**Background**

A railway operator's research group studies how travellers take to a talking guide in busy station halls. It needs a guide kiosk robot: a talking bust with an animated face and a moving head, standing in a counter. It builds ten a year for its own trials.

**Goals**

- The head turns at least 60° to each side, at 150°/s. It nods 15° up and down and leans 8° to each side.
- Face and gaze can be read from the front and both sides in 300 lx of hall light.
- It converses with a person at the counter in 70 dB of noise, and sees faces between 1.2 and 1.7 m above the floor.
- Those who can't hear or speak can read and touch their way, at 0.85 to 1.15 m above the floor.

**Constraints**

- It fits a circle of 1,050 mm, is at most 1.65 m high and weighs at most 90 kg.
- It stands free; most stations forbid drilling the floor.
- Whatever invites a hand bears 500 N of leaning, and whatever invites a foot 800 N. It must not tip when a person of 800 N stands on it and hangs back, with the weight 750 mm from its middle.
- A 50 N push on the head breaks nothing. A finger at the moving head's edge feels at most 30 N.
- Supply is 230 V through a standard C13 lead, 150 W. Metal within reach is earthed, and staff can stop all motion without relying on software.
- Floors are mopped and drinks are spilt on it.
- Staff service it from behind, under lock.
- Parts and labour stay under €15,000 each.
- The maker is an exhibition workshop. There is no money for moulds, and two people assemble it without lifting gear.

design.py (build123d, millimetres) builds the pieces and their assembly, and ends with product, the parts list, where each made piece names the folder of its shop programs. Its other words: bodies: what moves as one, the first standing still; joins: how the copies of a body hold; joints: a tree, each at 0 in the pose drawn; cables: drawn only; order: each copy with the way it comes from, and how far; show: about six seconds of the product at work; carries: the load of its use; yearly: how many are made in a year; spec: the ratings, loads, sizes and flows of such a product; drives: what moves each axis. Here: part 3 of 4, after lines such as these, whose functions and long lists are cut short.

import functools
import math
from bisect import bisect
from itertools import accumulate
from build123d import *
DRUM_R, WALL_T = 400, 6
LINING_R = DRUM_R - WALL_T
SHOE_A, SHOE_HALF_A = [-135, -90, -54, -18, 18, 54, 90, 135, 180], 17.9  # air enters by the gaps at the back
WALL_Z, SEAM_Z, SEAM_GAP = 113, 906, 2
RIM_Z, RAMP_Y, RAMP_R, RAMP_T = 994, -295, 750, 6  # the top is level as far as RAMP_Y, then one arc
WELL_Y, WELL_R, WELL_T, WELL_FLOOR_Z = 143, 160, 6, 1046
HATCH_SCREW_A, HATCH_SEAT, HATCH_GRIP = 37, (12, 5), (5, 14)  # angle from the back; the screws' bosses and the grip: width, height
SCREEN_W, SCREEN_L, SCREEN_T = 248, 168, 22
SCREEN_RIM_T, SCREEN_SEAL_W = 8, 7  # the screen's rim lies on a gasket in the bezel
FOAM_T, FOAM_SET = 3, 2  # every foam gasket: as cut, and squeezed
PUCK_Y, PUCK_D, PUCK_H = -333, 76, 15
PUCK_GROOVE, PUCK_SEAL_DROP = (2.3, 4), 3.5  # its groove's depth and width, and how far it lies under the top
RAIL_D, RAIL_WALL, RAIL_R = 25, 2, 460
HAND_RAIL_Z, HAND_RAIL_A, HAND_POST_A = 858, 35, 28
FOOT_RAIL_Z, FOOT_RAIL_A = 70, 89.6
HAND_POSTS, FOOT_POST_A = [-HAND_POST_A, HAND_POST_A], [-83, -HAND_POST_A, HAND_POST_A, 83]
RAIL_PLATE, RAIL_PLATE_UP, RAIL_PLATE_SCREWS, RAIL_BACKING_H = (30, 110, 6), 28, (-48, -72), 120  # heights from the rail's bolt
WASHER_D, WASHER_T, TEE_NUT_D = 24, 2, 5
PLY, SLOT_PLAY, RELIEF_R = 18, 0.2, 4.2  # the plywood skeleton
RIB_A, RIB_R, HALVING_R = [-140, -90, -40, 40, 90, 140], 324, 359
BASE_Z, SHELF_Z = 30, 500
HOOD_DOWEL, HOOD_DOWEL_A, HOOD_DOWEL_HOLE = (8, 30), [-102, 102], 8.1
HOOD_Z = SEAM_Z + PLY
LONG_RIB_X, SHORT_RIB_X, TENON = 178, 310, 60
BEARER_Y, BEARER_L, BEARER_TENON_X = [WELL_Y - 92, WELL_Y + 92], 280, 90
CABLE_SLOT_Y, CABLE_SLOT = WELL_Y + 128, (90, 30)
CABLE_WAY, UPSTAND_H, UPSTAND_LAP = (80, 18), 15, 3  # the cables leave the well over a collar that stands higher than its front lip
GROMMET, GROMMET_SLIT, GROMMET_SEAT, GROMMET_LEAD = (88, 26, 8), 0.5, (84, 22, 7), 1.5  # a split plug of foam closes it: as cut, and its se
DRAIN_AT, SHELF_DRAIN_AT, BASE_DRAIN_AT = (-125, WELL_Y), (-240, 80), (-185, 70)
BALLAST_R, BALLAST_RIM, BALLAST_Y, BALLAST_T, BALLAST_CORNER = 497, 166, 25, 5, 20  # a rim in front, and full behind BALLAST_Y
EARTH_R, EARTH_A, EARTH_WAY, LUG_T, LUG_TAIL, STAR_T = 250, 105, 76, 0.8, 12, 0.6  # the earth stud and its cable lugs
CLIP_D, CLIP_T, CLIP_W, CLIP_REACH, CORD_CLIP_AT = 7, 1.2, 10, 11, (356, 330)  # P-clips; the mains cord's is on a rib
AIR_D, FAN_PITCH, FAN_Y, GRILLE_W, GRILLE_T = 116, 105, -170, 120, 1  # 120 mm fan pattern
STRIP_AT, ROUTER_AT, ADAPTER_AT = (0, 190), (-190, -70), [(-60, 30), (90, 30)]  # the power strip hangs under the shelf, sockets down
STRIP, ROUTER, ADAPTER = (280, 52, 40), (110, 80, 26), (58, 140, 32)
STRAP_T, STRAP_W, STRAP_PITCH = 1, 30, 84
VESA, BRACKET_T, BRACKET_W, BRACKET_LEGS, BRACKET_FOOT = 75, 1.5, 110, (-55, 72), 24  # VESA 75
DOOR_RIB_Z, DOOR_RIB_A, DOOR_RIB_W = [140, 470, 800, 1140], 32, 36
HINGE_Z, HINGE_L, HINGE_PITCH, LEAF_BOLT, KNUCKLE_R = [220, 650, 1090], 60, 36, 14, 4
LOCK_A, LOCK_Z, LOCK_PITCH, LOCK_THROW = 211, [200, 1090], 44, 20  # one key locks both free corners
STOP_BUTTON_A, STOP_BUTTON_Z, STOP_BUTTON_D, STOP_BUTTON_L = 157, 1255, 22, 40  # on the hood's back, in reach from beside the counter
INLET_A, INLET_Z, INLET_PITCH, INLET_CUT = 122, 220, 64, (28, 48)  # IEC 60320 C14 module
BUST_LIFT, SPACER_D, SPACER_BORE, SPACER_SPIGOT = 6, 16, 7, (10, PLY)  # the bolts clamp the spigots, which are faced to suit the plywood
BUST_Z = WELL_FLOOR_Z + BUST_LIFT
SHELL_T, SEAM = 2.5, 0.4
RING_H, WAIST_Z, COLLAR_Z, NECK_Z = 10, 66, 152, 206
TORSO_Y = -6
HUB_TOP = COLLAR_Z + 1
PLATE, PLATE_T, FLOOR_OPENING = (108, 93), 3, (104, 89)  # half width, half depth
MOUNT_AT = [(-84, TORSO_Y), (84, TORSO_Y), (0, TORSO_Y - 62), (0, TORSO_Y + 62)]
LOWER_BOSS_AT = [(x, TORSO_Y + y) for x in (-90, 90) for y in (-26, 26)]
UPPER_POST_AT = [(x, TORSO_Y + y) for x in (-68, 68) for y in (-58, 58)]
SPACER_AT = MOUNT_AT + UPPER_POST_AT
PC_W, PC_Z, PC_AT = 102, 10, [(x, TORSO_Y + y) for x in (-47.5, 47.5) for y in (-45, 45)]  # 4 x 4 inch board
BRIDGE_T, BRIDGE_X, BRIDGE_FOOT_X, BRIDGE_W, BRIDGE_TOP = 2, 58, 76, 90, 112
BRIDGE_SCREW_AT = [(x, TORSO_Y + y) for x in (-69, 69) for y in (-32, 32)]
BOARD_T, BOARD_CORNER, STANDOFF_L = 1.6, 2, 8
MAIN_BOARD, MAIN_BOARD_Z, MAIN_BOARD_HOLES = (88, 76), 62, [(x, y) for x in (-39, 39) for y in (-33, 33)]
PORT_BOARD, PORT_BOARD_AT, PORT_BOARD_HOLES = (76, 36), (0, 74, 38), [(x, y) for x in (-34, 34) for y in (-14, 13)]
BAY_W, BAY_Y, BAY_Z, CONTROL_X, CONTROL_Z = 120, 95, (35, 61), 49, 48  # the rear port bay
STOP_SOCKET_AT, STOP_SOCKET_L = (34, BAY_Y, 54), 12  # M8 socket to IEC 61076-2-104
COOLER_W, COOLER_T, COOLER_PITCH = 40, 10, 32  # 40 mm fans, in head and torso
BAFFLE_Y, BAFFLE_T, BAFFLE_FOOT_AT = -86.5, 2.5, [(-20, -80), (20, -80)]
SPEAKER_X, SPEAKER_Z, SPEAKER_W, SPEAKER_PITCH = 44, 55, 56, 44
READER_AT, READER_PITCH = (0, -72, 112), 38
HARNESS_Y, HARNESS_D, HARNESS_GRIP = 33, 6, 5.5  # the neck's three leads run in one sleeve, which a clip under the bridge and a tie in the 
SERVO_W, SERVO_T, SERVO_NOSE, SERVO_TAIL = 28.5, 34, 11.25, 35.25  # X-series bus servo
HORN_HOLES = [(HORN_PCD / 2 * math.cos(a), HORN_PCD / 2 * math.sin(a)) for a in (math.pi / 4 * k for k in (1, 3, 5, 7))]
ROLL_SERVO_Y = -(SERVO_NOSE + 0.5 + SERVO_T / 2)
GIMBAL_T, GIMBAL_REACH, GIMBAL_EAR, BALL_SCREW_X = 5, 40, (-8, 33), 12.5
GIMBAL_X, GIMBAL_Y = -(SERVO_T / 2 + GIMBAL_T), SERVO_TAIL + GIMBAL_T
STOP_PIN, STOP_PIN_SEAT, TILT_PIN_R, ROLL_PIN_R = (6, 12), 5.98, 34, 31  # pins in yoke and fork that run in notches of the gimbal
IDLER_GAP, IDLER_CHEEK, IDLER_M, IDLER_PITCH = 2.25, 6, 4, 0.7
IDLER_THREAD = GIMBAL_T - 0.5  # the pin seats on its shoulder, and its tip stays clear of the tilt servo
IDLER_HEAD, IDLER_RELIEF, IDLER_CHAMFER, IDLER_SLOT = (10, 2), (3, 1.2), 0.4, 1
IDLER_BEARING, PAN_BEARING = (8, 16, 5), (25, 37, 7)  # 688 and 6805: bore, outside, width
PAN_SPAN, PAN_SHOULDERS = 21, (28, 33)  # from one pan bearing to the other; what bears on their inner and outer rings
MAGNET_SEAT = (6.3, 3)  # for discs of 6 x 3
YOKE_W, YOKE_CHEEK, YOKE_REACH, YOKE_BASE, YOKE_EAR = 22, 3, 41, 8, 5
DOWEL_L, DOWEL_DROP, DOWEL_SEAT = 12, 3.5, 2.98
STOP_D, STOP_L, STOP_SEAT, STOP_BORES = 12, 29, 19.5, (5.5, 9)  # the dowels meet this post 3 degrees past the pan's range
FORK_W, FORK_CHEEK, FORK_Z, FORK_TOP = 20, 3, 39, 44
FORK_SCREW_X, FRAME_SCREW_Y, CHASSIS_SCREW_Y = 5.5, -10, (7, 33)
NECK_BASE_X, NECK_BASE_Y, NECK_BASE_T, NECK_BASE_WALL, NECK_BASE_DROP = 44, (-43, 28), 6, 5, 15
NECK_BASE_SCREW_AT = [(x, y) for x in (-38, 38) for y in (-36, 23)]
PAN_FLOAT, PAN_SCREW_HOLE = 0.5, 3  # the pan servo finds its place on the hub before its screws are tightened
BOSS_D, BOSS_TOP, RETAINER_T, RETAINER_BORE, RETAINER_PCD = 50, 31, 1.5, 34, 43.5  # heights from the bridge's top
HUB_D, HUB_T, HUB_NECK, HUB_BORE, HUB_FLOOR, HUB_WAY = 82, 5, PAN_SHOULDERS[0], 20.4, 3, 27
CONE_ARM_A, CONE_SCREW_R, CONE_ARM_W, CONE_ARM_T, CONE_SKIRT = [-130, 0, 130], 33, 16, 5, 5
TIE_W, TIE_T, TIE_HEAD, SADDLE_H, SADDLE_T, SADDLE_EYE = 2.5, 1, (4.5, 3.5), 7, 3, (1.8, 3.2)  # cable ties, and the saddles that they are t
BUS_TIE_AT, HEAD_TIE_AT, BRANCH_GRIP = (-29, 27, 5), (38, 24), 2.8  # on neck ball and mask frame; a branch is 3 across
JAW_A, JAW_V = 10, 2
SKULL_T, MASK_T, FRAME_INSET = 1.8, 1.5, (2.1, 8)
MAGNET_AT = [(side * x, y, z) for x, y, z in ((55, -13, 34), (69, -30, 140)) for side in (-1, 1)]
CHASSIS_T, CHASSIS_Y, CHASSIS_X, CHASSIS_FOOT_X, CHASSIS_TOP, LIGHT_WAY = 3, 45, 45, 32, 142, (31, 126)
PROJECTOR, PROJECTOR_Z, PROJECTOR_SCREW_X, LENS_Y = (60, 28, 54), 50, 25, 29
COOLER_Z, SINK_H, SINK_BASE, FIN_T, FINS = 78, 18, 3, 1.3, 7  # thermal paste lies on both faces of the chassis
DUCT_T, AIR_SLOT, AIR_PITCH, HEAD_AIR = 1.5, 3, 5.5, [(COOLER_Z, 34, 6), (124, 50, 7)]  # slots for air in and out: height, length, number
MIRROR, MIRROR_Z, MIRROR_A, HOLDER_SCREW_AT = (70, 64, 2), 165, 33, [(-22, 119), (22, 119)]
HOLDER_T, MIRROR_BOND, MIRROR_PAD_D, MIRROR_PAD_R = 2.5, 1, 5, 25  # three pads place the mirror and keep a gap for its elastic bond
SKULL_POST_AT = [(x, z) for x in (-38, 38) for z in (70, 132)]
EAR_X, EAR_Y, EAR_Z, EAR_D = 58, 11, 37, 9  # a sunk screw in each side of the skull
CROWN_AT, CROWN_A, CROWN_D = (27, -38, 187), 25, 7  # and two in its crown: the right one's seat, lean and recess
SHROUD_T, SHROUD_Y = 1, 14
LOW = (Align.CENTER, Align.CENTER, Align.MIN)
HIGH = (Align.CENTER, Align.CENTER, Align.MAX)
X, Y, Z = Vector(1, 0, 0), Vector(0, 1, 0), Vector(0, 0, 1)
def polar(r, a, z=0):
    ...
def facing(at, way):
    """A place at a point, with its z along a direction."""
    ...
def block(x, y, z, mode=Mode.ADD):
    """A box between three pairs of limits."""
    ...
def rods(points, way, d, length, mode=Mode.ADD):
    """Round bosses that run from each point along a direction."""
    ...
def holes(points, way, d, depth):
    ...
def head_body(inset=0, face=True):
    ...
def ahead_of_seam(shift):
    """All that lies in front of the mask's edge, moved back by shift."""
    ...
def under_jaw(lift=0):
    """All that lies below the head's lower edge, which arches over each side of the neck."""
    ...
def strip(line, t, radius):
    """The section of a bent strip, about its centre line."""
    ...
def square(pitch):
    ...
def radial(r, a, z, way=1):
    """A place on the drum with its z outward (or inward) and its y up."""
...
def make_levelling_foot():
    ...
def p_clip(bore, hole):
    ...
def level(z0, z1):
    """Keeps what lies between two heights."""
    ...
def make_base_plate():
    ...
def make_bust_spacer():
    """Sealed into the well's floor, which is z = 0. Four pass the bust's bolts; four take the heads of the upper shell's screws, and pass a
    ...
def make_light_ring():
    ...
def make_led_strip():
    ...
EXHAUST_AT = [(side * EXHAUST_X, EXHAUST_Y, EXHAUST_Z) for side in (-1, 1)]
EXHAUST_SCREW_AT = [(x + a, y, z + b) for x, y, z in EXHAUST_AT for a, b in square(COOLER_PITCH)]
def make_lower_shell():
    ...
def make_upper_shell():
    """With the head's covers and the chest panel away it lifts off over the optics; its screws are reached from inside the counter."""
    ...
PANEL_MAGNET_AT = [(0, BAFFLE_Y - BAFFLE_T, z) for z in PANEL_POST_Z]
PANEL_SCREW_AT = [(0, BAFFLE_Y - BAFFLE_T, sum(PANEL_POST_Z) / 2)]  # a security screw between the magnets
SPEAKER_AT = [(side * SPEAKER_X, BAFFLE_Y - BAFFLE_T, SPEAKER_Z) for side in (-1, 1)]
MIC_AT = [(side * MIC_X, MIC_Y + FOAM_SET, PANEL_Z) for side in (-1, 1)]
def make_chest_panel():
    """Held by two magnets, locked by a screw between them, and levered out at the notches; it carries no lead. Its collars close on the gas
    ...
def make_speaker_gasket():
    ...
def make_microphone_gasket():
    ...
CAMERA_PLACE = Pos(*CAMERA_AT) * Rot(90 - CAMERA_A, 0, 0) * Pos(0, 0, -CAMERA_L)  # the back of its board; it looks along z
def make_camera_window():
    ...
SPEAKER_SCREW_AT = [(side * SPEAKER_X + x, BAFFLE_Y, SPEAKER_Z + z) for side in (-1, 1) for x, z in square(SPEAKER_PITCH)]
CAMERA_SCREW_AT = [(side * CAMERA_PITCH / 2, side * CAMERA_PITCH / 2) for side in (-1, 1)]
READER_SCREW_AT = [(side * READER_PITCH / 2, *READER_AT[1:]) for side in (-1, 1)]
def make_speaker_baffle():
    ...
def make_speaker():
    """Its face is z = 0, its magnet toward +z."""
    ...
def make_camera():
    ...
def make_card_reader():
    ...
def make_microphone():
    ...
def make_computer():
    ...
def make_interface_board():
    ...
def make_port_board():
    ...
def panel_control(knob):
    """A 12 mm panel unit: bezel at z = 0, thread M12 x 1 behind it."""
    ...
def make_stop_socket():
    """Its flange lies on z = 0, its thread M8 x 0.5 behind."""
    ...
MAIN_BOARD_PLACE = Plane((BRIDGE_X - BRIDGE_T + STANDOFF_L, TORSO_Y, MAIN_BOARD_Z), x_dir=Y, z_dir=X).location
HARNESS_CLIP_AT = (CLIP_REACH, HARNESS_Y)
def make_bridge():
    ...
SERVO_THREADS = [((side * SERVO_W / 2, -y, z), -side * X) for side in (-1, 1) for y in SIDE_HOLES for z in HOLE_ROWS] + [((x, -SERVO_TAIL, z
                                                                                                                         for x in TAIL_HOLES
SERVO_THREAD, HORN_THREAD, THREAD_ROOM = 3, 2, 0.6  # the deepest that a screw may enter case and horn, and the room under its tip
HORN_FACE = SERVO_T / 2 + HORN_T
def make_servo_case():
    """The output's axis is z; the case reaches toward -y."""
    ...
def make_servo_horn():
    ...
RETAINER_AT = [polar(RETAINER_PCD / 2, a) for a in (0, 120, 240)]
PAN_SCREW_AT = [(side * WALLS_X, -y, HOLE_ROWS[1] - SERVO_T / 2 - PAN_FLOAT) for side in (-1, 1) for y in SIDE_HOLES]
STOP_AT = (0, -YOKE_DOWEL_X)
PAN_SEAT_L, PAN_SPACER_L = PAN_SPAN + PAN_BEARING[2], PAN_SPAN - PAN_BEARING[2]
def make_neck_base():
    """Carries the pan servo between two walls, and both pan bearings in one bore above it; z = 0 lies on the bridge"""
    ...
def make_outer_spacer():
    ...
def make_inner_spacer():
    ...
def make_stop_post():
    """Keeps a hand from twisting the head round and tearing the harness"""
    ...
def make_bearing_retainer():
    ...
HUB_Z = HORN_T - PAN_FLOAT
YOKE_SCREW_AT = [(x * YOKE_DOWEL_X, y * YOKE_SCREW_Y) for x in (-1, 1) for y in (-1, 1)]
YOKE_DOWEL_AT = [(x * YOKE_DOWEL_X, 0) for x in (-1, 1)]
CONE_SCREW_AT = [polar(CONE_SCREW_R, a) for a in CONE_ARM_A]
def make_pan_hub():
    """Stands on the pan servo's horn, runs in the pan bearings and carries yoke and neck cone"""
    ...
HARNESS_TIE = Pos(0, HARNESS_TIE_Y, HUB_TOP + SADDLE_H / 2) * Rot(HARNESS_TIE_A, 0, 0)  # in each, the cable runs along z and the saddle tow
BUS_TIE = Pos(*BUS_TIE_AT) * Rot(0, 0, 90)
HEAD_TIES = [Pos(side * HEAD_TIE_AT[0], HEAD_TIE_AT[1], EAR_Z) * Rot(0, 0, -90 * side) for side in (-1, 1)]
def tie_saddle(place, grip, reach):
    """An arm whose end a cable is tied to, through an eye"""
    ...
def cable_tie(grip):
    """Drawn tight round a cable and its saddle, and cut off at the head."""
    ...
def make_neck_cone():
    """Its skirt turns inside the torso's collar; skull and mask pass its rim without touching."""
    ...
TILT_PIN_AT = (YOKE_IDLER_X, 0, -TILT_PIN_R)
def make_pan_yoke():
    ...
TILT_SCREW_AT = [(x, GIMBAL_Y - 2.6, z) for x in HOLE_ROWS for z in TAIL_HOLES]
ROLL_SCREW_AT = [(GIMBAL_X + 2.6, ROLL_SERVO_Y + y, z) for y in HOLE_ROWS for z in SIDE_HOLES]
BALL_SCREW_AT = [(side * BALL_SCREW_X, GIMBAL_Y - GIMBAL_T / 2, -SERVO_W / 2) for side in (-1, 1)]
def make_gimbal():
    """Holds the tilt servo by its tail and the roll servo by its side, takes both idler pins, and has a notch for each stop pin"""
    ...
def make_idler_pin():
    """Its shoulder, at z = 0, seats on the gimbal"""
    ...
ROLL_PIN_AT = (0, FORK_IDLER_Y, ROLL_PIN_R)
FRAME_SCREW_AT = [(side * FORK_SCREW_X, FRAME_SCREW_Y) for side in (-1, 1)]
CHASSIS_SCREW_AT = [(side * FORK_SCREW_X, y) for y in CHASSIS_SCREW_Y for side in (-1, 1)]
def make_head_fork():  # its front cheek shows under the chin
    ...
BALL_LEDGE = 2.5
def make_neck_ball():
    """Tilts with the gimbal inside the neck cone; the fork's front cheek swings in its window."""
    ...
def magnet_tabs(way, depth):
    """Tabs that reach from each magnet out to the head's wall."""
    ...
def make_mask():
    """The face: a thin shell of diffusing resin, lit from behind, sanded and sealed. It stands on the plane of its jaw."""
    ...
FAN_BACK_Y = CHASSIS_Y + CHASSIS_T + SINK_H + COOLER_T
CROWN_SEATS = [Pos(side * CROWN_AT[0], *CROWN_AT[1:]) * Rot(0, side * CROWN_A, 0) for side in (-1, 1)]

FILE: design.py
def make_skull():
    """A duct leads room air from the lower slots to the fan; the warm air leaves by the upper ones."""
    seats = [(x, CHASSIS_Y + CHASSIS_T, z) for x, z in SKULL_POST_AT]
    with BuildPart() as posts:
        with BuildSketch(Plane.XZ.offset(-FAN_BACK_Y - 0.5)):
            with Locations((0, COOLER_Z)):
                RectangleRounded(COOLER_W - 1 + 2 * DUCT_T, COOLER_W - 1 + 2 * DUCT_T, 2 + DUCT_T)
                RectangleRounded(COOLER_W - 1, COOLER_W - 1, 2, mode=Mode.SUBTRACT)
        extrude(amount=-50)
        rods(seats, Y, 9.5, 70)
        for side in (-1, 1):
            rods([(side * EAR_X, EAR_Y, EAR_Z)], X * side, EAR_D + 3, 30)
        with Locations(*CROWN_SEATS):
            rods([(0, 0)], Z, CROWN_D + 3, 20)
        add(head_body(0.9, False), mode=Mode.INTERSECT)
    with BuildPart() as skull:
        add(head_body(0, False))
        add(head_body(SKULL_T, False), mode=Mode.SUBTRACT)
        add(ahead_of_seam(SEAM / 2), mode=Mode.SUBTRACT)
        add(under_jaw(), mode=Mode.SUBTRACT)
        add(posts.part)
        holes(seats, Y, 3.4, 3)
        holes([Vector(p) + Y * 3 for p in seats], Y, 6.5, 70)
        for side in (-1, 1):
            holes([(side * EAR_X, EAR_Y, EAR_Z)], X * side, 3.2, 2)
            holes([(side * (EAR_X + 2), EAR_Y, EAR_Z)], X * side, EAR_D, 30)
        with Locations(*CROWN_SEATS):
            holes([(0, 0)], Z, 3.2, 2)
            holes([(0, 0, 2)], Z, CROWN_D, 20)
        with BuildSketch(Plane.XZ.offset(-FAN_BACK_Y)):
            for z, length, count in HEAD_AIR:
                with Locations((0, z)), GridLocations(0, AIR_PITCH, 1, count):
                    SlotOverall(length, AIR_SLOT)
        extrude(amount=-40, mode=Mode.SUBTRACT)
    return skull.part


def make_mask_frame():
    """A horseshoe under the seam between skull and mask, on a beam across the fork; the skull is screwed to it at ears and crown"""
    with BuildPart() as lugs:
        with Locations(*CROWN_SEATS):
            block((-4, 4), (-4, 4), (-10, -0.1))
            block((-4, 4), (-30, 4), (-10, -4))
        add(ahead_of_seam(-2), mode=Mode.SUBTRACT)
    with BuildPart() as frame:
        add(ahead_of_seam(0))
        add(ahead_of_seam(-3.5), mode=Mode.SUBTRACT)
        level(MAGNET_AT[0][2] - 8, 220)
        add(head_body(FRAME_INSET[1], False), mode=Mode.SUBTRACT)
        magnet_tabs(Y, 4.5)
        add(lugs.part)
        block((-100, 100), (FRAME_SCREW_Y - 4, FRAME_SCREW_Y + 1.5), (FORK_TOP, FORK_TOP + 8))
        add(head_body(FRAME_INSET[0], False), mode=Mode.INTERSECT)
        block((-FORK_W / 2, FORK_W / 2), (FRAME_SCREW_Y - 6, FRAME_SCREW_Y + 6), (FORK_TOP, FORK_TOP + 8))
        for side, tie in zip((-1, 1), HEAD_TIES):
            block((side * (EAR_X - 9), side * (EAR_X - 3)), (EAR_Y, HEAD_TIE_AT[1] + BRANCH_GRIP / 2), (EAR_Z - SADDLE_H / 2, EAR_Z + SADDLE_H / 2))
            add(tie_saddle(tie, BRANCH_GRIP, EAR_X - 3 - HEAD_TIE_AT[0]))
            block((side * (EAR_X - 9), side * (EAR_X - 0.1)), (FRAME_SCREW_Y + 1, EAR_Y + 4), (EAR_Z - 4, EAR_Z + 4))
            block((side * (EAR_X - 9), side * (EAR_X - 0.1)), (FRAME_SCREW_Y - 3, FRAME_SCREW_Y + 5), (EAR_Z + 1, FORK_TOP + 6))
            holes([(side * EAR_X, EAR_Y, EAR_Z)], X * -side, 2.3, 9)
        with Locations(*CROWN_SEATS):
            holes([(0, 0)], -Z, 2.3, 10)
        holes([(*p, FORK_TOP) for p in FRAME_SCREW_AT], Z, 3.4, 8)
        holes(MAGNET_AT, Y, *MAGNET_SEAT)
    return frame.part


COOLER_SCREW_AT = [(x, COOLER_Z + z) for x, z in square(COOLER_PITCH)]
PROJECTOR_SCREW_AT = [(side * PROJECTOR_SCREW_X, COOLER_Z) for side in (-1, 1)]


def chassis_line():
    y, z = CHASSIS_Y + CHASSIS_T / 2, FORK_TOP + CHASSIS_T / 2
    return [(0, z), (y, z), (y, CHASSIS_TOP)]


def make_optical_chassis():
    with BuildPart() as chassis:
        extrude(Plane.YZ * strip(chassis_line(), CHASSIS_T, CHASSIS_T), amount=CHASSIS_X, both=True)
        with BuildSketch(Plane.XZ):
            half = [(CHASSIS_FOOT_X, FORK_TOP - 1), (CHASSIS_FOOT_X, FORK_TOP + 13), (CHASSIS_X, FORK_TOP + 18), (CHASSIS_X, CHASSIS_TOP),
                    (LIGHT_WAY[0], CHASSIS_TOP), LIGHT_WAY]
            Polygon(*half, *[(-x, z) for x, z in half[::-1]], align=None)
            fillet([v for v in vertices() if v.Y > FORK_TOP], 3)
        extrude(amount=-60, mode=Mode.INTERSECT)
        holes([(*p, FORK_TOP) for p in CHASSIS_SCREW_AT], Z, 3.4, CHASSIS_T)
        holes([(x, CHASSIS_Y, z) for x, z in COOLER_SCREW_AT + PROJECTOR_SCREW_AT + HOLDER_SCREW_AT], Y, 3.4, CHASSIS_T)
        holes([(x, CHASSIS_Y, z) for x, z in SKULL_POST_AT], Y, 4.2, CHASSIS_T)
    return chassis.part


def shroud_line():
    y, z = SHROUD_Y - SHROUD_T / 2, FORK_TOP + CHASSIS_T + SHROUD_T / 2
    return [(0, z), (y, z), (y, 150)]


def make_light_shroud():
    """A black bulkhead that keeps stray light from the vents and warm air from the mask"""
    with BuildPart() as shroud:
        extrude(Plane.YZ * strip(shroud_line(), SHROUD_T, SHROUD_T), amount=70, both=True)
        with BuildSketch(Plane.XZ):
            half = [(14, FORK_TOP), (14, FORK_TOP + 12), (58, FORK_TOP + 16), (69, 105), (66, 132), (57, 132), (50, 94), (32, 94), (26, 106)]
            Polygon(*half, *[(-x, z) for x, z in half[::-1]], align=None)
            fillet([v for v in vertices() if v.Y > FORK_TOP], 3)
        extrude(amount=-60, mode=Mode.INTERSECT)
        holes([(*p, FORK_TOP) for p in CHASSIS_SCREW_AT[:2]], Z, 3.4, 5)
    return shroud.part


LENS_Z, LENS_THREAD = PROJECTOR_Z + PROJECTOR[2], (17, 4)


def make_projector():
    with BuildPart() as engine:
        w, t, _ = PROJECTOR
        block((-w / 2, w / 2), (CHASSIS_Y - t, CHASSIS_Y), (PROJECTOR_Z, LENS_Z))
        chamfer(engine.edges().filter_by(Axis.Y), 2)
        holes([(0, LENS_Y, LENS_Z)], -Z, LENS_THREAD[0], LENS_THREAD[1] + 1)
        holes([(x, CHASSIS_Y, z) for x, z in COOLER_SCREW_AT + PROJECTOR_SCREW_AT], -Y, 3, 7)
        for side in (-1, 1):  # supply and video sockets
            block((side * (w / 2 - 3), side * w / 2), (22, 34), (PROJECTOR_Z + 10, PROJECTOR_Z + 15), Mode.SUBTRACT)
    return engine.part


def make_lens():
    with BuildPart() as lens:
        Cone(11, 15, 8, align=LOW)
        rods([(0, 0, 8)], Z, 30, 5)
        rods([(0, 0, 13)], Z, 25, 4)
        fillet(lens.edges().sort_by(Axis.Z)[-1], 3.9)
        rods([(0, 0, 0)], -Z, *LENS_THREAD)
    return lens.part


def sink_section():
    with BuildSketch() as section:
        Rectangle(COOLER_W, SINK_BASE, align=(Align.CENTER, Align.MIN))
        with GridLocations((COOLER_W - FIN_T) / (FINS - 1), 0, FINS, 1):
            Rectangle(FIN_T, SINK_H, align=(Align.CENTER, Align.MIN))
        fillet([v for v in section.vertices() if v.Y > 1], 0.5)
    return section.sketch


def make_heat_sink():
    """The fins run along z and stand toward +y"""
    with BuildPart() as sink:
        extrude(sink_section(), amount=COOLER_W / 2, both=True)
        holes([(x, 0, z) for x, z in square(COOLER_PITCH)], Y, 3.4, SINK_BASE)
    return sink.part


MIRROR_PLACE = Pos(0, LENS_Y, MIRROR_Z) * Rot(-MIRROR_A, 0, 0)  # the mirror's face; its z points into the glass


def make_mirror():
    with BuildPart() as mirror_:
        Box(*MIRROR, align=LOW)
    return mirror_.part


def make_mirror_holder():
    """Stands behind the chassis, out of the beam"""
    w, length, t = MIRROR
    plate = (t + MIRROR_BOND, t + MIRROR_BOND + HOLDER_T)
    heel = [(MIRROR_PLACE * Pos(0, length / 2 + y, z)).position for y, z in ((0.4, 0), (0.4, plate[1]), (4, plate[1]))]
    front, back, low = CHASSIS_Y + CHASSIS_T, CHASSIS_Y + CHASSIS_T + 9, HOLDER_SCREW_AT[0][1] - 7
    with BuildPart() as holder:
        with Locations(MIRROR_PLACE):
            block((-w / 2, w / 2), (-length / 2, length / 2 + 2), plate)
            with Locations((0, 0, t)), PolarLocations(MIRROR_PAD_R, 3, start_angle=90):
                Cylinder(MIRROR_PAD_D / 2, MIRROR_BOND, align=LOW)
        with BuildSketch(Plane.YZ):
            Polygon((front, low), (back, low), (back, LIGHT_WAY[1]), *[(p.Y, p.Z) for p in heel[::-1]], (front, LIGHT_WAY[1]), align=None)
        extrude(amount=28, both=True)
        holes([(x, front, z) for x, z in HOLDER_SCREW_AT], Y, 2.3, back - front)
    return holder.part


# ---------------------------------------------------------------- standard parts
def hexagon(flats, z0, z1, mode=Mode.ADD):
    with BuildSketch(Plane.XY.offset(z0), mode=Mode.PRIVATE) as outline:
        RegularPolygon(flats / 2, 6, major_radius=False)
    extrude(outline.sketch, amount=z1 - z0, mode=mode)


def cap_screw(d, length):  # ISO 4762
    head, key = {2: (3.8, 1.5), 2.5: (4.5, 2), 3: (5.5, 2.5), 5: (8.5, 4), 8: (13, 6)}[d]
    with BuildPart() as screw:
        Cylinder(head / 2, d, align=LOW)
        Cylinder(d / 2, length, align=HIGH)
        hexagon(key, 0.45 * d, d, Mode.SUBTRACT)
    return screw.part


def button_screw(d, length):  # ISO 7380
    with BuildPart() as screw:
        Cone(0.95 * d, 0.45 * d, 0.55 * d, align=LOW)
        Cylinder(d / 2, length, align=HIGH)
        hexagon(0.62 * d, 0.2 * d, d, Mode.SUBTRACT)
    return screw.part


def make_wall_screw():
    """A button head whose slot has ramps, so that it can be driven in and not out; without the ramps"""
    with BuildPart() as screw:
        Cone(3.8, 2.6, 2.2, align=LOW)
        Cylinder(2, 10, align=HIGH)
        block((-4, 4), (-0.6, 0.6), (1, 3), Mode.SUBTRACT)
    return screw.part


def make_thumb_screw():  # DIN 653 M4 x 12; without its knurl
    with BuildPart() as screw:
        Cylinder(8, 3.5, align=LOW)
        chamfer(screw.edges().sort_by(Axis.Z)[-1], 0.4)
        Cylinder(2, 12, align=HIGH)
    return screw.part


def pointed_shank(d, length):
    Cylinder(d / 2, length - d, align=HIGH)
    with Locations((0, 0, -length)):
        Cone(0.1 * d, d / 2, d, align=LOW)


def tapping_screw(d, length):
    with BuildPart() as screw:
        Cylinder(0.95 * d, 0.83 * d, align=LOW)
        fillet(screw.edges().sort_by(Axis.Z)[-1], 0.35 * d)
        pointed_shank(d, length)
    return screw.part


def wood_screw(d, length):
    with BuildPart() as screw:
        Cone(d / 2, d, d / 2, align=HIGH)
        pointed_shank(d, length)
    return screw.part


def nut(d, flats, height):
    with BuildPart() as part:
        hexagon(flats, 0, height)
        holes([(0, 0)], Z, d, height)
    return part.part


def make_tee_nut():  # without its prongs
    with BuildPart() as part:
        Cylinder(7.5, 1, align=LOW)
        Cylinder(TEE_NUT_D / 2, 5, align=HIGH)
        holes([(0, 0, 1)], -Z, 4, 6)
    return part.part


def lug(d):
    """A crimped ring terminal; its barrel lies along x."""
    with BuildPart() as part:
        Cylinder(d, LUG_T, align=LOW)
        block((0, d + 6), (-1.5, 1.5), (0, LUG_T))
        rods([(d + 4, 0, 2)], X, 3.8, LUG_TAIL - 4)
        holes([(0, 0)], Z, d + 0.3, LUG_T)
    return part.part


def nylon_nut():  # ISO 10511 M4
    with BuildPart() as part:
        add(nut(4, 7, 3.2))
        add(sleeve(4, 6.6, 3.2, 5))
    return part.part


def sleeve(bore, outside, z0, z1, shank=None):
    """Washers, inserts, standoffs, magnets, dowels and bearing rings; with a shank, a clinch nut."""
    with BuildPart() as part:
        rods([(0, 0, z0)], Z, outside, z1 - z0)
        if shank:
            rods([(0, 0, z0)], -Z, shank, 0.9)
        if bore:
            holes([(0, 0, z0 - 1)], Z, bore, z1 - z0 + 1)
    return part.part


# ---------------------------------------------------------------- places
HERE = Location()
BUST = Pos(0, WELL_Y, BUST_Z)
NECK = BUST * Pos(0, 0, NECK_Z)
NECK_BASE = BUST * Pos(0, 0, BRIDGE_TOP)
HUB = NECK_BASE * Pos(0, 0, HUB_Z)
STOP = NECK_BASE * Pos(*STOP_AT, NECK_BASE_T)
HARNESS_CLIP = NECK_BASE * Pos(*HARNESS_CLIP_AT, -BRIDGE_T) * Rot(0, 180, 0)
SERVOS = [NECK_BASE * Pos(0, 0, -SERVO_T / 2 - PAN_FLOAT), NECK * Plane((0, 0, 0), x_dir=Z, z_dir=X).location,
          NECK * Plane((0, ROLL_SERVO_Y, 0), x_dir=-X, z_dir=-Y).location]
IDLERS = [NECK * facing((GIMBAL_X, 0, 0), -X), NECK * facing((0, GIMBAL_Y, 0), Y)]
IDLER_SEAT = Pos(0, 0, IDLER_GAP + IDLER_CHEEK - IDLER_BEARING[2])
PAN_SEATS = [NECK_BASE * Pos(0, 0, BOSS_TOP - PAN_SEAT_L + z) for z in (0, PAN_SPAN)]
GROMMET_PLACE = Pos(0, CABLE_SLOT_Y, WELL_FLOOR_Z + UPSTAND_H - GROMMET_SEAT[2])
SHELF = Pos(0, 0, SHELF_Z + PLY)
UNDER_SHELF = Pos(*STRIP_AT, SHELF_Z) * Rot(180, 0, 0)
FOOT_POSTS = [a + half for half in (0, 180) for a in FOOT_POST_A]
RAIL_ENDS = [(side * HAND_RAIL_A, side, HAND_RAIL_Z) for side in (-1, 1)] + [(half + side * FOOT_RAIL_A, side, FOOT_RAIL_Z) for half in (0, 180)
                                                                             for side in (-1, 1)]

FOOT_BOLT_R, HAND_BOLT_R = PLINTH_SEAT_R - WASHER_T, BACKING_SEAT_R - RAIL_PLATE[2]
EARTHED_A = [FOOT_POSTS[3], FOOT_POSTS[4], HAND_POST_A]  # one post of each rail
STUD_LUGS = [Pos(EARTH_AT + Z * (BASE_Z + STAR_T + k * LUG_T)) * Rot(0, 0, a) for k, a in enumerate((90, -30, 200))]
RAIL_LUGS = [radial(r, a, z, -1) * Rot(0, 0, turn)
             for a, (r, z, turn) in zip(EARTHED_A, [(FOOT_BOLT_R, FOOT_RAIL_Z, 90)] * 2 + [(HAND_BOLT_R, HAND_RAIL_Z, -90)])]
LOCKS = [radial(LINING_R - 0.2, LOCK_A, z) for z in LOCK_Z]
TEE_NUT_AT = WALL_BOLT_AT + HOOD_BOLT_AT + DOOR_BOLT_AT
STOP_BUTTON = radial(DRUM_R, STOP_BUTTON_A, STOP_BUTTON_Z)
CAMERA = BUST * CAMERA_PLACE
PORT_BOARD_PLACE = Pos(*PORT_BOARD_AT)


def upright(origin, way):
    """Stands a flat piece up, with its x along a direction and its thickness centred on the origin."""
    return Plane(origin, x_dir=way, z_dir=way.cross(Z)).location * Pos(0, 0, -PLY / 2)


CORD_CLIP = upright((0, 0, 0), polar(1, RIB_A[-1])) * Pos(*CORD_CLIP_AT, PLY) * Rot(0, 0, 180)


def on(place, points, z=0, way=Z):
    """Places for a row of fasteners, with their heads toward a direction."""
    return [place * facing(Vector(p) + Z * z, way) for p in points]


def across(points, y):
    return [(x, y, z) for x, z in points]


if __name__ == "__main__":
    m8_washer, foot_bush, hand_bush, rail_plate = sleeve(8.4, WASHER_D, 0, WASHER_T), make_foot_rail_bush(), make_hand_rail_bush(), make_rail_plate()
    m3x6, m3x8, m3x10, m3x12 = button_screw(3, 6), cap_screw(3, 8), cap_screw(3, 10), cap_screw(3, 12)
    rib, ring, bearer, grille, plinth = make_rib(), make_ring_former(), make_bearer(), make_grille(), make_plinth_half()
    long_rib, short_rib, shoe = make_long_hood_rib(), make_short_hood_rib(), make_plinth_shoe()
    foot_rail, foot_post, hand_post = make_foot_rail(), make_foot_rail_post(), make_hand_rail_post()
    cap, foot, strap, adapter, spacer = make_rail_cap(), make_levelling_foot(), make_adapter_strap(), make_adapter(), make_bust_spacer()
    servo, horn, pin, speaker, microphone = make_servo_case(), make_servo_horn(), make_idler_pin(), make_speaker(), make_microphone()
    magnet, insert, clinch = sleeve(0, 6, 0, 3), sleeve(3, 4, -6, 0), sleeve(3, 6.3, 0, 1.5, 4.2)
    door_rib, lock_case, lock_bolt, wall_screw = make_door_rib(), make_lock_case(), make_lock_bolt(), make_wall_screw()
    small_fan, speaker_gasket, microphone_gasket = fan(COOLER_W, COOLER_T, COOLER_PITCH, 3.4), make_speaker_gasket(), make_microphone_gasket()
    assembly = Compound(children=[
        Pos(0, 0, BASE_Z - BALLAST_T) * make_ballast_plate(),  # Ballast plate-1
        *[Pos(p) * foot for p in FOOT_AT],  # Levelling foot
        *[p * nut(10, 16, 8.4) for p in on(HERE, FOOT_AT, BASE_Z)],  # Foot nut
        Pos(0, 0, BASE_Z) * make_base_former(),  # Base former-1
        *[p * m8_washer for p in on(HERE, BALLAST_BOLT_AT, BASE_Z + PLY)],  # Ballast washer
        *[p * cap_screw(8, 30) for p in on(HERE, BALLAST_BOLT_AT, BASE_Z + PLY + WASHER_T)],  # Ballast bolt
        *[upright((0, 0, 0), polar(1, a)) * rib for a in RIB_A],  # Rib
        Pos(0, 0, WALL_Z) * ring,  # Ring former-1
        Pos(0, 0, SEAM_Z) * Rot(0, 180, 0) * ring,  # Ring former-2
        Pos(0, 0, SHELF_Z) * make_shelf(),  # Shelf-1
        CORD_CLIP * p_clip(CLIP_D, 4.5),  # Cord clip-1
        CORD_CLIP * Pos(0, 0, 2 * CLIP_T) * tapping_screw(4.2, 16),  # Cord clip screw-1
        HERE * make_rail_backing(),  # Rail backing-1
        *[Rot(0, 0, half) * plinth for half in (0, 180)],  # Plinth half
        *[Rot(0, 0, a) * shoe for a in SHOE_A],  # Plinth shoe
        HERE * make_wall(),  # Wall-1
        HERE * make_door(),  # Door-1
        *[Pos(0, 0, z) * door_rib for z in DOOR_RIB_Z],  # Door rib
        *[radial(DRUM_R + KNUCKLE_R, HINGE_A - LEAF_A, z) * Pos(LEAF_BOLT, 0) * hinge_leaf(-1) for z in HINGE_Z],  # Hinge wall leaf
        *[radial(DRUM_R + KNUCKLE_R, HINGE_A + LEAF_A, z) * Pos(-LEAF_BOLT, 0) * hinge_leaf(1) for z in HINGE_Z],  # Hinge door leaf
        *[p * lock_case for p in LOCKS],  # Lock case
        *[p * lock_bolt for p in LOCKS],  # Lock bolt
        radial(DRUM_R, INLET_A, INLET_Z) * make_mains_inlet(),  # Mains inlet-1
        *[radial(LINING_R - 0.08, a, z, -1) * make_tee_nut() for a, z in TEE_NUT_AT],  # Tee nut
        *[radial(DRUM_R + 2, a, z) * wall_screw for a, z in TEE_NUT_AT],  # Wall screw
        *[radial(DRUM_R, a, z) * button_screw(4, 16) for a, z in LOCK_BOLT_AT],  # Lock screw
        *[radial(LINING_R - 2.2, a, z, -1) * nylon_nut() for a, z in LOCK_BOLT_AT],  # Lock nut
        Pos(0, 0, HAND_RAIL_Z) * make_hand_rail(),  # Hand rail-1
        *[Pos(0, 0, FOOT_RAIL_Z) * Rot(0, 0, half) * foot_rail for half in (0, 180)],  # Foot rail
        *[facing(polar(RAIL_R, a, z), polar(side, a + 90)) * cap for a, side, z in RAIL_ENDS],  # Rail cap
        *[radial(DRUM_R, a, HAND_RAIL_Z) * hand_post for a in HAND_POSTS],  # Hand rail post
        *[radial(LINING_R, a, FOOT_RAIL_Z) * foot_post for a in FOOT_POSTS],  # Foot rail post
        *[radial(BACKING_SEAT_R, a, HAND_RAIL_Z) * hand_bush for a in HAND_POSTS],  # Hand rail bush
        *[radial(BACKING_SEAT_R, a, HAND_RAIL_Z, -1) * rail_plate for a in HAND_POSTS],  # Hand rail plate
        *[radial(HAND_BOLT_R, a, z, -1) * tapping_screw(4.2, 16) for a, z in RAIL_SCREW_AT],  # Rail plate screw
        *[radial(HAND_BOLT_R - LUG_T * (a in EARTHED_A), a, HAND_RAIL_Z, -1) * cap_screw(8, 35) for a in HAND_POSTS],  # Hand rail bolt
        *[radial(PLINTH_SEAT_R, a, FOOT_RAIL_Z) * foot_bush for a in FOOT_POSTS],  # Foot rail bush
        *[radial(PLINTH_SEAT_R, a, FOOT_RAIL_Z, -1) * m8_washer for a in FOOT_POSTS],  # Foot rail washer
        *[radial(FOOT_BOLT_R - LUG_T * (a in EARTHED_A[:2]), a, FOOT_RAIL_Z, -1) * cap_screw(8, 25) for a in FOOT_POSTS],  # Foot rail bolt
        Pos(EARTH_AT + Z * BASE_Z) * sleeve(5.3, 10, 0, STAR_T),  # Earth lock washer-1
        *[p * lug(5) for p in STUD_LUGS],  # Earth lug
        STUD_LUGS[-1] * Pos(0, 0, LUG_T) * cap_screw(5, 10),  # Earth screw-1
        *[p * lug(8) for p in RAIL_LUGS],  # Rail earth lug
        Pos(0, 0, BASE_Z + PLY) * grille,  # Grille-1
        SHELF * Pos(0, FAN_Y, 25) * grille,  # Grille-2
        SHELF * Pos(0, FAN_Y) * fan(GRILLE_W, 25, FAN_PITCH, 4.5),  # Counter fan-1
        *[p * tapping_screw(4.2, 38) for p in on(SHELF, FAN_SCREW_AT, 25 + GRILLE_T)],  # Fan screw
        UNDER_SHELF * make_power_strip(),  # Power strip-1
        SHELF * Pos(*ROUTER_AT) * flanged_box(ROUTER),  # Router-1
        SHELF * Pos(*ADAPTER_AT[0]) * adapter,  # Bust adapter-1
        SHELF * Pos(*ADAPTER_AT[1]) * adapter,  # Counter adapter-1
        *[SHELF * Pos(*p) * strap for p in ADAPTER_AT],  # Adapter strap
        *[p * tapping_screw(4.2, 16) for p in on(HERE, square(FAN_PITCH), BASE_Z + PLY + GRILLE_T)],  # Grille screw
        *[p * tapping_screw(4.2, 16) for p in on(SHELF, SHELF_SCREW_AT[:2], -PLY - 2, -Z)],  # Shelf screw
        *[p * tapping_screw(4.2, 16) for p in on(SHELF, SHELF_SCREW_AT[2:], 2) + on(SHELF, STRAP_SCREW_AT, STRAP_T)],  # Shelf screw
        Pos(0, 0, SEAM_Z) * make_hood_floor(),  # Hood floor-1
        *[p * wood_screw(4, 30) for p in on(HERE, HOOD_SCREW_AT, SEAM_Z - PLY, -Z)],  # Hood screw
        *[p * bush(HOOD_DOWEL[0], 0, HOOD_DOWEL[1], 1) for p in on(HERE, HOOD_DOWEL_AT, SEAM_Z - PLY)],  # Hood dowel
        *[upright((side * LONG_RIB_X, 0, HOOD_Z), Y) * long_rib for side in (-1, 1)],  # Long hood rib
        *[upright((side * SHORT_RIB_X, 0, HOOD_Z), Y) * short_rib for side in (-1, 1)],  # Short hood rib
        *[upright((0, y, HOOD_Z), X) * bearer for y in BEARER_Y],  # Bearer
        Pos(0, WELL_Y, WELL_FLOOR_Z - PLY) * make_well_floor(),  # Well floor-1
        HERE * make_well_wall(),  # Well wall-1
        Pos(0, CABLE_SLOT_Y, WELL_FLOOR_Z) * make_cable_collar(),  # Cable collar-1
        GROMMET_PLACE * make_cable_grommet(),  # Cable grommet-1
        HERE * make_hatch_gasket(),  # Hatch gasket-1
        HERE * make_well_hatch(),  # Well hatch-1
        *[WELL * radial(WELL_R - WELL_T - 0.2, a, z, -1) * make_tee_nut() for a, z in HATCH_SCREW_AT],  # Hatch nut
        *[WELL * radial(WELL_R + HATCH_SEAT[1], a, z) * make_thumb_screw() for a, z in HATCH_SCREW_AT],  # Hatch screw
        Pos(*DRAIN_AT, WELL_FLOOR_Z) * make_drain(),  # Drain-1
        HERE * make_hood_wall(),  # Hood wall-1
        HERE * make_hood_back(),  # Hood back-1
        HERE * make_door_head(),  # Door head-1
        STOP_BUTTON * make_stop_button(),  # Stop button-1
        radial(LINING_R - 0.3, STOP_BUTTON_A, STOP_BUTTON_Z, -1) * nut(STOP_BUTTON_D, 26, 5),  # Stop button nut-1
        HERE * make_ramp(),  # Ramp-1
        HERE * make_rim_filler(),  # Rim filler-1
        HERE * make_well_filler(),  # Well filler-1
        HERE * make_inlay(),  # Inlay-1
        HERE * make_screen_bracket(),  # Screen bracket-1
        *[p * tapping_screw(4.2, 16) for p in on(HERE, BRACKET_SCREW_AT, HOOD_Z + BRACKET_T)],  # Bracket screw
        HERE * make_screen_bezel(),  # Screen bezel-1
        GLASS * Pos(0, 0, -SCREEN_RIM_T - FOAM_SET) * make_screen_gasket(),  # Screen gasket-1
        GLASS * make_screen(),  # Touchscreen-1
        *[p * button_screw(4, 8) for p in on(GLASS, square(VESA), -SCREEN_T - BRACKET_T, -Z)],  # Screen screw
        Pos(0, PUCK_Y, RIM_Z - RAMP_T) * make_microphone_cup(),  # Microphone cup-1
        Pos(0, PUCK_Y, RIM_Z - RAMP_T - PUCK_SINK) * make_microphone_array(),  # Microphone array-1
        Pos(0, PUCK_Y, RIM_Z - PUCK_SEAL_DROP) * make_array_seal(),  # Array seal-1
        *[p * spacer for p in on(BUST, SPACER_AT, -BUST_LIFT)],  # Bust spacer
        *[p * sleeve(5.3, 15, 0, 1.2) for p in on(BUST, MOUNT_AT, -BUST_LIFT - PLY, -Z)],  # Bust washer
        *[p * cap_screw(5, 30) for p in on(BUST, MOUNT_AT, -BUST_LIFT - PLY - 1.2, -Z)],  # Bust bolt
        BUST * make_base_plate(),  # Base plate-1
        *[p * sleeve(5, 8.7, 0, 2, 6.4) for p in on(BUST, MOUNT_AT, PLATE_T)],  # Mounting nut
        *[p * sleeve(3, 4.2, 0, PC_Z) for p in on(BUST, PC_AT)],  # Computer standoff
        BUST * Pos(0, TORSO_Y, PC_Z) * make_computer(),  # Computer-1
        *[p * m3x6 for p in on(BUST, PC_AT, PC_Z + BOARD_T)],  # Computer screw
        BUST * make_bridge(),  # Bridge-1
        *[p * button_screw(3, 5) for p in on(BUST, BRIDGE_SCREW_AT, PLATE_T + BRIDGE_T)],  # Bridge screw
        *[p * clinch for p in on(NECK_BASE, NECK_BASE_SCREW_AT, -BRIDGE_T, -Z)],  # Bridge nut
        NECK_BASE * Pos(*HARNESS_CLIP_AT) * clinch,  # Clip nut-1
        HARNESS_CLIP * p_clip(HARNESS_GRIP, 3.4),  # Harness clip-1
        HARNESS_CLIP * Pos(0, 0, 2 * CLIP_T) * m3x6,  # Clip screw-1
        *[p * sleeve(3, 4.2, 0, STANDOFF_L) for p in on(BUST * MAIN_BOARD_PLACE, MAIN_BOARD_HOLES, -STANDOFF_L)],  # Board standoff
        BUST * MAIN_BOARD_PLACE * make_interface_board(),  # Interface board-1
        *[p * m3x6 for p in on(BUST * MAIN_BOARD_PLACE, MAIN_BOARD_HOLES, BOARD_T)],  # Board screw
        BUST * make_light_ring(),  # Light ring-1
        BUST * make_led_strip(),  # LED strip-1
        BUST * make_lower_shell(),  # Lower shell-1
        BUST * make_upper_shell(),  # Upper shell-1
        *[p * insert for p in on(BUST, LOWER_BOSS_AT + UPPER_POST_AT + BAFFLE_FOOT_AT, PLATE_T, -Z)],  # Insert
        *[p * button_screw(3, 8) for p in on(BUST, LOWER_BOSS_AT + UPPER_POST_AT + BAFFLE_FOOT_AT, 0, -Z)],  # Shell screw
        BUST * PORT_BOARD_PLACE * make_port_board(),  # Port board-1
        *[p * tapping_screw(2.9, 9.5) for p in on(BUST * PORT_BOARD_PLACE, PORT_BOARD_HOLES, BOARD_T)],  # Port screw
        BUST * facing((-CONTROL_X, BAY_Y, CONTROL_Z), Y) * panel_control((4.5, 5)),  # Power button-1
        BUST * facing((CONTROL_X, BAY_Y, CONTROL_Z), Y) * panel_control((7, 11)),  # Menu wheel-1
        *[BUST * Pos(side * CONTROL_X, BAY_Y - 2, CONTROL_Z) * Rot(90, 0, 90) * nut(12, 14, 2) for side in (-1, 1)],  # Control nut
        BUST * facing(STOP_SOCKET_AT, Y) * make_stop_socket(),  # Stop socket-1
        BUST * Pos(*STOP_SOCKET_AT) * Pos(0, -2) * Rot(90, 0, 90) * nut(8, 10, 2),  # Socket nut-1
        *[BUST * Pos(*p) * Rot(90, 0, 0) * small_fan for p in EXHAUST_AT],  # Torso fan
        *[p * tapping_screw(2.9, 16) for p in on(BUST * Pos(0, -COOLER_T), EXHAUST_SCREW_AT, way=-Y)],  # Torso fan screw
        BUST * make_speaker_baffle(),  # Speaker baffle-1
        *[BUST * Pos(side * SPEAKER_X, BAFFLE_Y, SPEAKER_Z) * Rot(-90, 0, 0) * speaker for side in (-1, 1)],  # Speaker
        *[p * tapping_screw(2.9, 9.5) for p in on(BUST * Pos(0, 1.5), SPEAKER_SCREW_AT, way=Y)],  # Speaker screw
        CAMERA * make_camera(),  # Camera-1
        *[p * tapping_screw(2.2, 6.5) for p in on(CAMERA, CAMERA_SCREW_AT, BOARD_T)],  # Camera screw
        BUST * Pos(*READER_AT) * make_card_reader(),  # Card reader-1
        *[p * tapping_screw(2.2, 6.5) for p in on(BUST, READER_SCREW_AT, BOARD_T)],  # Reader screw
        BUST * make_chest_panel(),  # Chest panel-1
        BUST * make_camera_window(),  # Camera window-1
        *[p * microphone for p in on(BUST, MIC_AT, way=Y)],  # Microphone
        *[p * microphone_gasket for p in on(BUST, MIC_AT, way=-Y)],  # Microphone gasket
        *[p * speaker_gasket for p in on(BUST, SPEAKER_AT, way=-Y)],  # Speaker gasket
        *[p * magnet for p in on(BUST, PANEL_MAGNET_AT, way=Y)],  # Baffle magnet
        *[p * magnet for p in on(BUST, PANEL_MAGNET_AT, way=-Y)],  # Panel magnet
        BUST * facing(PANEL_SCREW_AT[0], -Y) * insert,  # Panel insert-1
        BUST * Pos(0, -3) * facing(PANEL_SCREW_AT[0], -Y) * button_screw(3, 8),  # Panel screw-1
        *[p * servo for p in SERVOS],  # Servo
        *[p * horn for p in SERVOS],  # Servo horn
        *[p * cap_screw(2, 5) for s, t in zip(SERVOS[::2], (HUB_FLOOR, FORK_CHEEK)) for p in on(s, HORN_HOLES, HORN_FACE + t)],  # Horn screw
        *[p * cap_screw(2, 5) for p in on(SERVOS[1], HORN_HOLES, HORN_FACE + YOKE_CHEEK)],  # Horn screw
        NECK_BASE * make_neck_base(),  # Neck base-1
        *[NECK_BASE * facing(p, X * p[0]) * cap_screw(2.5, 8) for p in PAN_SCREW_AT],  # Pan servo screw
        *[p * m3x10 for p in on(NECK_BASE, NECK_BASE_SCREW_AT, NECK_BASE_T)],  # Neck base screw
        STOP * make_stop_post(),  # Stop post-1
        STOP * Pos(0, 0, STOP_SEAT) * cap_screw(5, 25),  # Stop screw-1
        *[p * sleeve(29.2, PAN_BEARING[1], 0, PAN_BEARING[2]) for p in PAN_SEATS],  # Pan outer ring
        *[p * sleeve(PAN_BEARING[0], 28.8, 0, PAN_BEARING[2]) for p in PAN_SEATS],  # Pan inner ring
        PAN_SEATS[0] * Pos(0, 0, PAN_BEARING[2]) * make_outer_spacer(),  # Outer spacer-1
        PAN_SEATS[0] * Pos(0, 0, PAN_BEARING[2]) * make_inner_spacer(),  # Inner spacer-1
        NECK_BASE * Pos(0, 0, BOSS_TOP) * make_bearing_retainer(),  # Bearing retainer-1
        *[p * button_screw(2.5, 6) for p in on(NECK_BASE, RETAINER_AT, BOSS_TOP + RETAINER_T)],  # Retainer screw
        HUB * make_pan_hub(),  # Pan hub-1
        *[p * sleeve(0, 3, 0, DOWEL_L) for p in on(BUST, YOKE_DOWEL_AT, HUB_TOP - HUB_T - DOWEL_DROP)],  # Dowel
        BUST * make_neck_cone(),  # Neck cone-1
        *[p * button_screw(3, 10) for p in on(BUST, CONE_SCREW_AT, HUB_TOP + CONE_ARM_T)],  # Cone screw
        BUST * HARNESS_TIE * cable_tie(HARNESS_GRIP),  # Harness tie-1
        *[NECK * p * cable_tie(BRANCH_GRIP) for p in (BUS_TIE, *HEAD_TIES)],  # Branch tie
        NECK * make_pan_yoke(),  # Pan yoke-1
        *[p * m3x10 for p in on(BUST, YOKE_SCREW_AT, HUB_TOP + YOKE_EAR)],  # Yoke screw
        NECK * make_gimbal(),  # Gimbal-1
        *[p * cap_screw(2.5, 5) for p in on(NECK, TILT_SCREW_AT, way=Y)],  # Tilt servo screw
        *[p * cap_screw(2.5, 8) for p in on(NECK, ROLL_SCREW_AT, way=-X)],  # Roll servo screw
        *[p * pin for p in IDLERS],  # Idler pin
        *[p * IDLER_SEAT * sleeve(11, IDLER_BEARING[1], 0, IDLER_BEARING[2]) for p in IDLERS],  # Idler outer ring
        *[p * IDLER_SEAT * sleeve(IDLER_BEARING[0], 10.6, 0, IDLER_BEARING[2]) for p in IDLERS],  # Idler inner ring
        *[NECK * facing(p, way) * sleeve(0, STOP_PIN[0], 0, STOP_PIN[1]) for p, way in ((TILT_PIN_AT, X), (ROLL_PIN_AT, -Y))],  # Stop pin
        NECK * make_neck_ball(),  # Neck ball-1
        *[p * button_screw(2.5, 6) for p in on(NECK, BALL_SCREW_AT, -BALL_LEDGE, -Z)],  # Ball screw
        NECK * make_head_fork(),  # Head fork-1
        NECK * make_optical_chassis(),  # Optical chassis-1
        *[p * clinch for p in on(NECK, across(SKULL_POST_AT, CHASSIS_Y), way=-Y)],  # Chassis nut
        NECK * make_light_shroud(),  # Light shroud-1
        *[p * button_screw(3, 8) for p in on(NECK, CHASSIS_SCREW_AT[:2], FORK_TOP + CHASSIS_T + SHROUD_T)],  # Shroud screw
        *[p * button_screw(3, 8) for p in on(NECK, CHASSIS_SCREW_AT[2:], FORK_TOP + CHASSIS_T)],  # Chassis screw
        NECK * make_projector(),  # Projector-1
        *[p * button_screw(3, 8) for p in on(NECK, across(PROJECTOR_SCREW_AT, CHASSIS_Y + CHASSIS_T), way=Y)],  # Projector screw
        NECK * Pos(0, LENS_Y, LENS_Z) * make_lens(),  # Lens-1
        NECK * Pos(0, CHASSIS_Y + CHASSIS_T, COOLER_Z) * make_heat_sink(),  # Heat sink-1
        NECK * Pos(0, FAN_BACK_Y - COOLER_T, COOLER_Z) * Rot(-90, 0, 0) * small_fan,  # Head fan-1
        *[p * cap_screw(3, 35) for p in on(NECK, across(COOLER_SCREW_AT, FAN_BACK_Y), way=Y)],  # Cooler screw
        NECK * make_mirror_holder(),  # Mirror holder-1
        NECK * MIRROR_PLACE * make_mirror(),  # Mirror-1
        *[p * tapping_screw(2.9, 9.5) for p in on(NECK, across(HOLDER_SCREW_AT, CHASSIS_Y), way=-Y)],  # Holder screw

        NECK * make_mask_frame(),  # Mask frame-1
        *[p * m3x12 for p in on(NECK, FRAME_SCREW_AT, FORK_TOP + 8)],  # Frame screw
        NECK * make_skull(),  # Skull-1
        *[p * m3x8 for p in on(NECK, across(SKULL_POST_AT, CHASSIS_Y + CHASSIS_T + 3), way=Y)],  # Skull screw
        *[NECK * facing((side * (EAR_X + 2), EAR_Y, EAR_Z), X * side) * tapping_screw(2.9, 9.5) for side in (-1, 1)],  # Ear screw
        *[NECK * p * Pos(0, 0, 2) * tapping_screw(2.9, 9.5) for p in CROWN_SEATS],  # Crown screw
        *[p * magnet for p in on(NECK, MAGNET_AT, way=Y)],  # Frame magnet
        *[p * magnet for p in on(NECK, MAGNET_AT, way=-Y)],  # Mask magnet
        NECK * Rot(JAW_A, 0, 0) * make_mask(),  # Mask-1
    ])


# ---------------------------------------------------------------- the product
def n(name, first, last=None):
    """The copies from first to last of a piece; with one number, the first so many."""
    return [f"{name}-{k}" for k in (range(first, last + 1) if last else range(1, first + 1))]


def made(material, finish, *names, **more):
    return {name: {"folder": name.lower().replace(" ", "_"), "material": material, "finish": finish, **more} for name in names}


def stock(standard, *names, **more):
    return {name: {"bought": standard, **more} for name in names}


def thread(d, pitch, at, way, length, male=False):
    return {"male": male, "d": d, "pitch": pitch, "from": list(Vector(at)), "to": list(Vector(at) + way * length)}


def joined(how, ones, others):
    return [[a, b, how] for a in ones for b in others]


def paired(how, ones, others):
    return [[a, b, how] for a, b in zip(ones, others)]


def put(copies, way=Z, travel=40):
    return {"put": [copies] if isinstance(copies, str) else copies, "from": list(way), "travel": travel}


def led(copies, *moves):
    return {"put": [copies] if isinstance(copies, str) else copies, "path": [list(m) for m in moves]}


def tied(*copies):
    return {"put": list(copies), "in_place": "tied"}


def group(name, first, *steps):
    return {"group": name, "steps": [{"put": [first] if isinstance(first, str) else first}, *steps]}


WHITE, BLACK, GREEN, STAINLESS = "#f1f1ee paint", "black paint", "#0b5a2a paint", "stainless steel"
SERVO = "bus servo 12 V 1.3 A, 2.5 N m stall, 212:1 steel gears, 12-bit absolute encoder"
pieces = {
    **made("plywood", "birch", "Base former", "Ring former", "Shelf", "Rib", "Rail backing", "Door head", "Door rib", "Long hood rib", "Short hood rib", "Bearer"),
    **made("plywood", WHITE, "Wall", "Door", "Hood wall", "Hood back", "Hood floor", "Ramp", "Well wall", "Well floor"),
    **made("plywood", GREEN, "Plinth half"),
    **made("PA12", GREEN, "Plinth shoe"),
    **made("acrylic", "#12963f plastic", "Inlay"),
    **made("mild steel S235", BLACK, "Ballast plate"),
    **made("stainless steel 304", STAINLESS, "Hand rail", "Foot rail", "Hand rail post", "Foot rail post", "Rail cap", "Hand rail plate"),
    **made("stainless steel 303", STAINLESS, "Hand rail bush", "Foot rail bush"),
    **made("galvanised steel DX51D", "zinc steel", "Grille", "Adapter strap", "Screen bracket"),
    **made("PA12", WHITE, "Screen bezel", "Cable collar", "Well hatch", "Microphone cup", "Lower shell", "Upper shell", "Neck cone", "Neck ball"),
    **made("PA12", WHITE, "Skull", inside=BLACK),
    **made("PA12", "#63655e paint", "Chest panel"),
    **made("resin", "#c4ecf8 plastic", "Mask"),
    **made("PA12", "white plastic", "Light ring", "Speaker baffle", "Mask frame"),
    **made("PA12", BLACK, "Mirror holder"),
    **made("resin", "black plastic", "Camera window"),
    **made("foam", "black rubber", "Screen gasket", "Hatch gasket", "Speaker gasket", "Microphone gasket"),  # soft EPDM, 4 kPa as squeezed, with one sticky face
    **made("foam", "black rubber", "Cable grommet"),  # closed-cell EPDM, 30 kPa as squeezed
    **made("mild steel S235", BLACK, "Base plate"),
    **made("aluminium 5052-H32", "aluminium", "Bridge", "Optical chassis", "Bearing retainer"),
    **made("aluminium 5052-H32", BLACK, "Light shroud"),
    **made("aluminium 6061-T6", "aluminium", "Neck base", "Stop post", "Pan hub", "Pan yoke", "Head fork", "Outer spacer", "Inner spacer", "Bust spacer"),
    **made("aluminium 6061-T6", "aluminium", "Gimbal",
           threads=[thread(IDLER_M, IDLER_PITCH, at, way, GIMBAL_T) for at, way in (((GIMBAL_X, 0, 0), X), ((0, GIMBAL_Y, 0), -Y))]),
    **made("stainless steel 303", STAINLESS, "Idler pin",
           threads=[thread(IDLER_M, IDLER_PITCH, (0, 0, -IDLER_RELIEF[1]), -Z, IDLER_THREAD - IDLER_RELIEF[1], True)]),
    **made("aluminium 6063-T6", "aluminium", "Heat sink"),
    **made("FR4", "green plastic", "Interface board", "Port board"),
    **stock(SERVO, "Servo", finish="black plastic", material="aluminium", grams=78,
            threads=[thread(2.5, 0.45, at, way, SERVO_THREAD + THREAD_ROOM) for at, way in SERVO_THREADS]),
    **stock(SERVO, "Servo horn", finish="aluminium", material="aluminium", grams=4,
            threads=[thread(2, 0.4, (x, y, HORN_FACE), -Z, HORN_THREAD + THREAD_ROOM) for x, y in HORN_HOLES]),
    **stock("LED projector engine 12 V 15 W, 165 lm, 1280 x 720", "Projector", finish="black plastic", material="aluminium", grams=140,
            threads=[thread(3, 0.5, (x, CHASSIS_Y, z), -Y, 7)
                     for x, z in COOLER_SCREW_AT + PROJECTOR_SCREW_AT] + [thread(LENS_THREAD[0], 0.75, (0, LENS_Y, LENS_Z), -Z, LENS_THREAD[1] + 1)]),
    **stock("wide-angle lens 30 x 17", "Lens", finish="black plastic", material="glass", grams=18,
            threads=[thread(LENS_THREAD[0], 0.75, (0, 0, 0), -Z, LENS_THREAD[1], True)]),
    **stock("front-coated mirror 70 x 64 x 2", "Mirror", finish="chrome", material="glass", grams=22),
    **stock("fan 40 x 10, 12 V 1 W", "Head fan", "Torso fan", finish="black plastic", material="PBT", grams=15),
    **stock("fan 120 x 25, 12 V 2 W", "Counter fan", finish="black plastic", material="PBT", grams=130),
    **stock("mini PC board with blower, 19 V 30 W, 8 GB, 120 GB SSD", "Computer", finish="#1d4a32 plastic", material="FR4", grams=330),
    **stock("loudspeaker 56 mm, 4 ohm 3 W", "Speaker", finish="blackened steel", material="steel", grams=105),
    **stock("USB camera module 3.4 MP, 120 deg, 5 V 1 W", "Camera", finish="black plastic", material="FR4", grams=14),
    **stock("USB card reader module 13.56 MHz, 5 V 0.3 W", "Card reader", finish="#1d4a32 plastic", material="FR4", grams=7),
    **stock("electret microphone capsule in rubber boot, 6 mm", "Microphone", finish="black rubber", material="aluminium", grams=1),
    **stock("RGB LED strip 5 mm, 5 V 4 W", "LED strip", finish="white plastic", material="PET", grams=10),
    **stock("push button 12 mm, two poles, 24 V 0.1 A", "Power button", finish=STAINLESS, material="stainless steel", grams=8,
            threads=[thread(12, 1, (0, 0, 0), -Z, 14, True)]),
    **stock("rotary encoder with knob 12 mm, 5 V", "Menu wheel", finish="black plastic", material="aluminium", grams=9,
            threads=[thread(12, 1, (0, 0, 0), -Z, 14, True)]),
    **stock("panel nut M12 x 1", "Control nut", finish=STAINLESS, material="stainless steel", grams=1, threads=[thread(12, 1, (0, 0, 0), Z, 2)]),
    **stock("emergency stop button 22 mm, latching, one positively opening contact, 24 V DC 10 A", "Stop button", finish="#c0281e plastic", material="PA6",
            grams=40, threads=[thread(STOP_BUTTON_D, 1.5, (0, 0, 0), -Z, STOP_BUTTON_L, True)]),
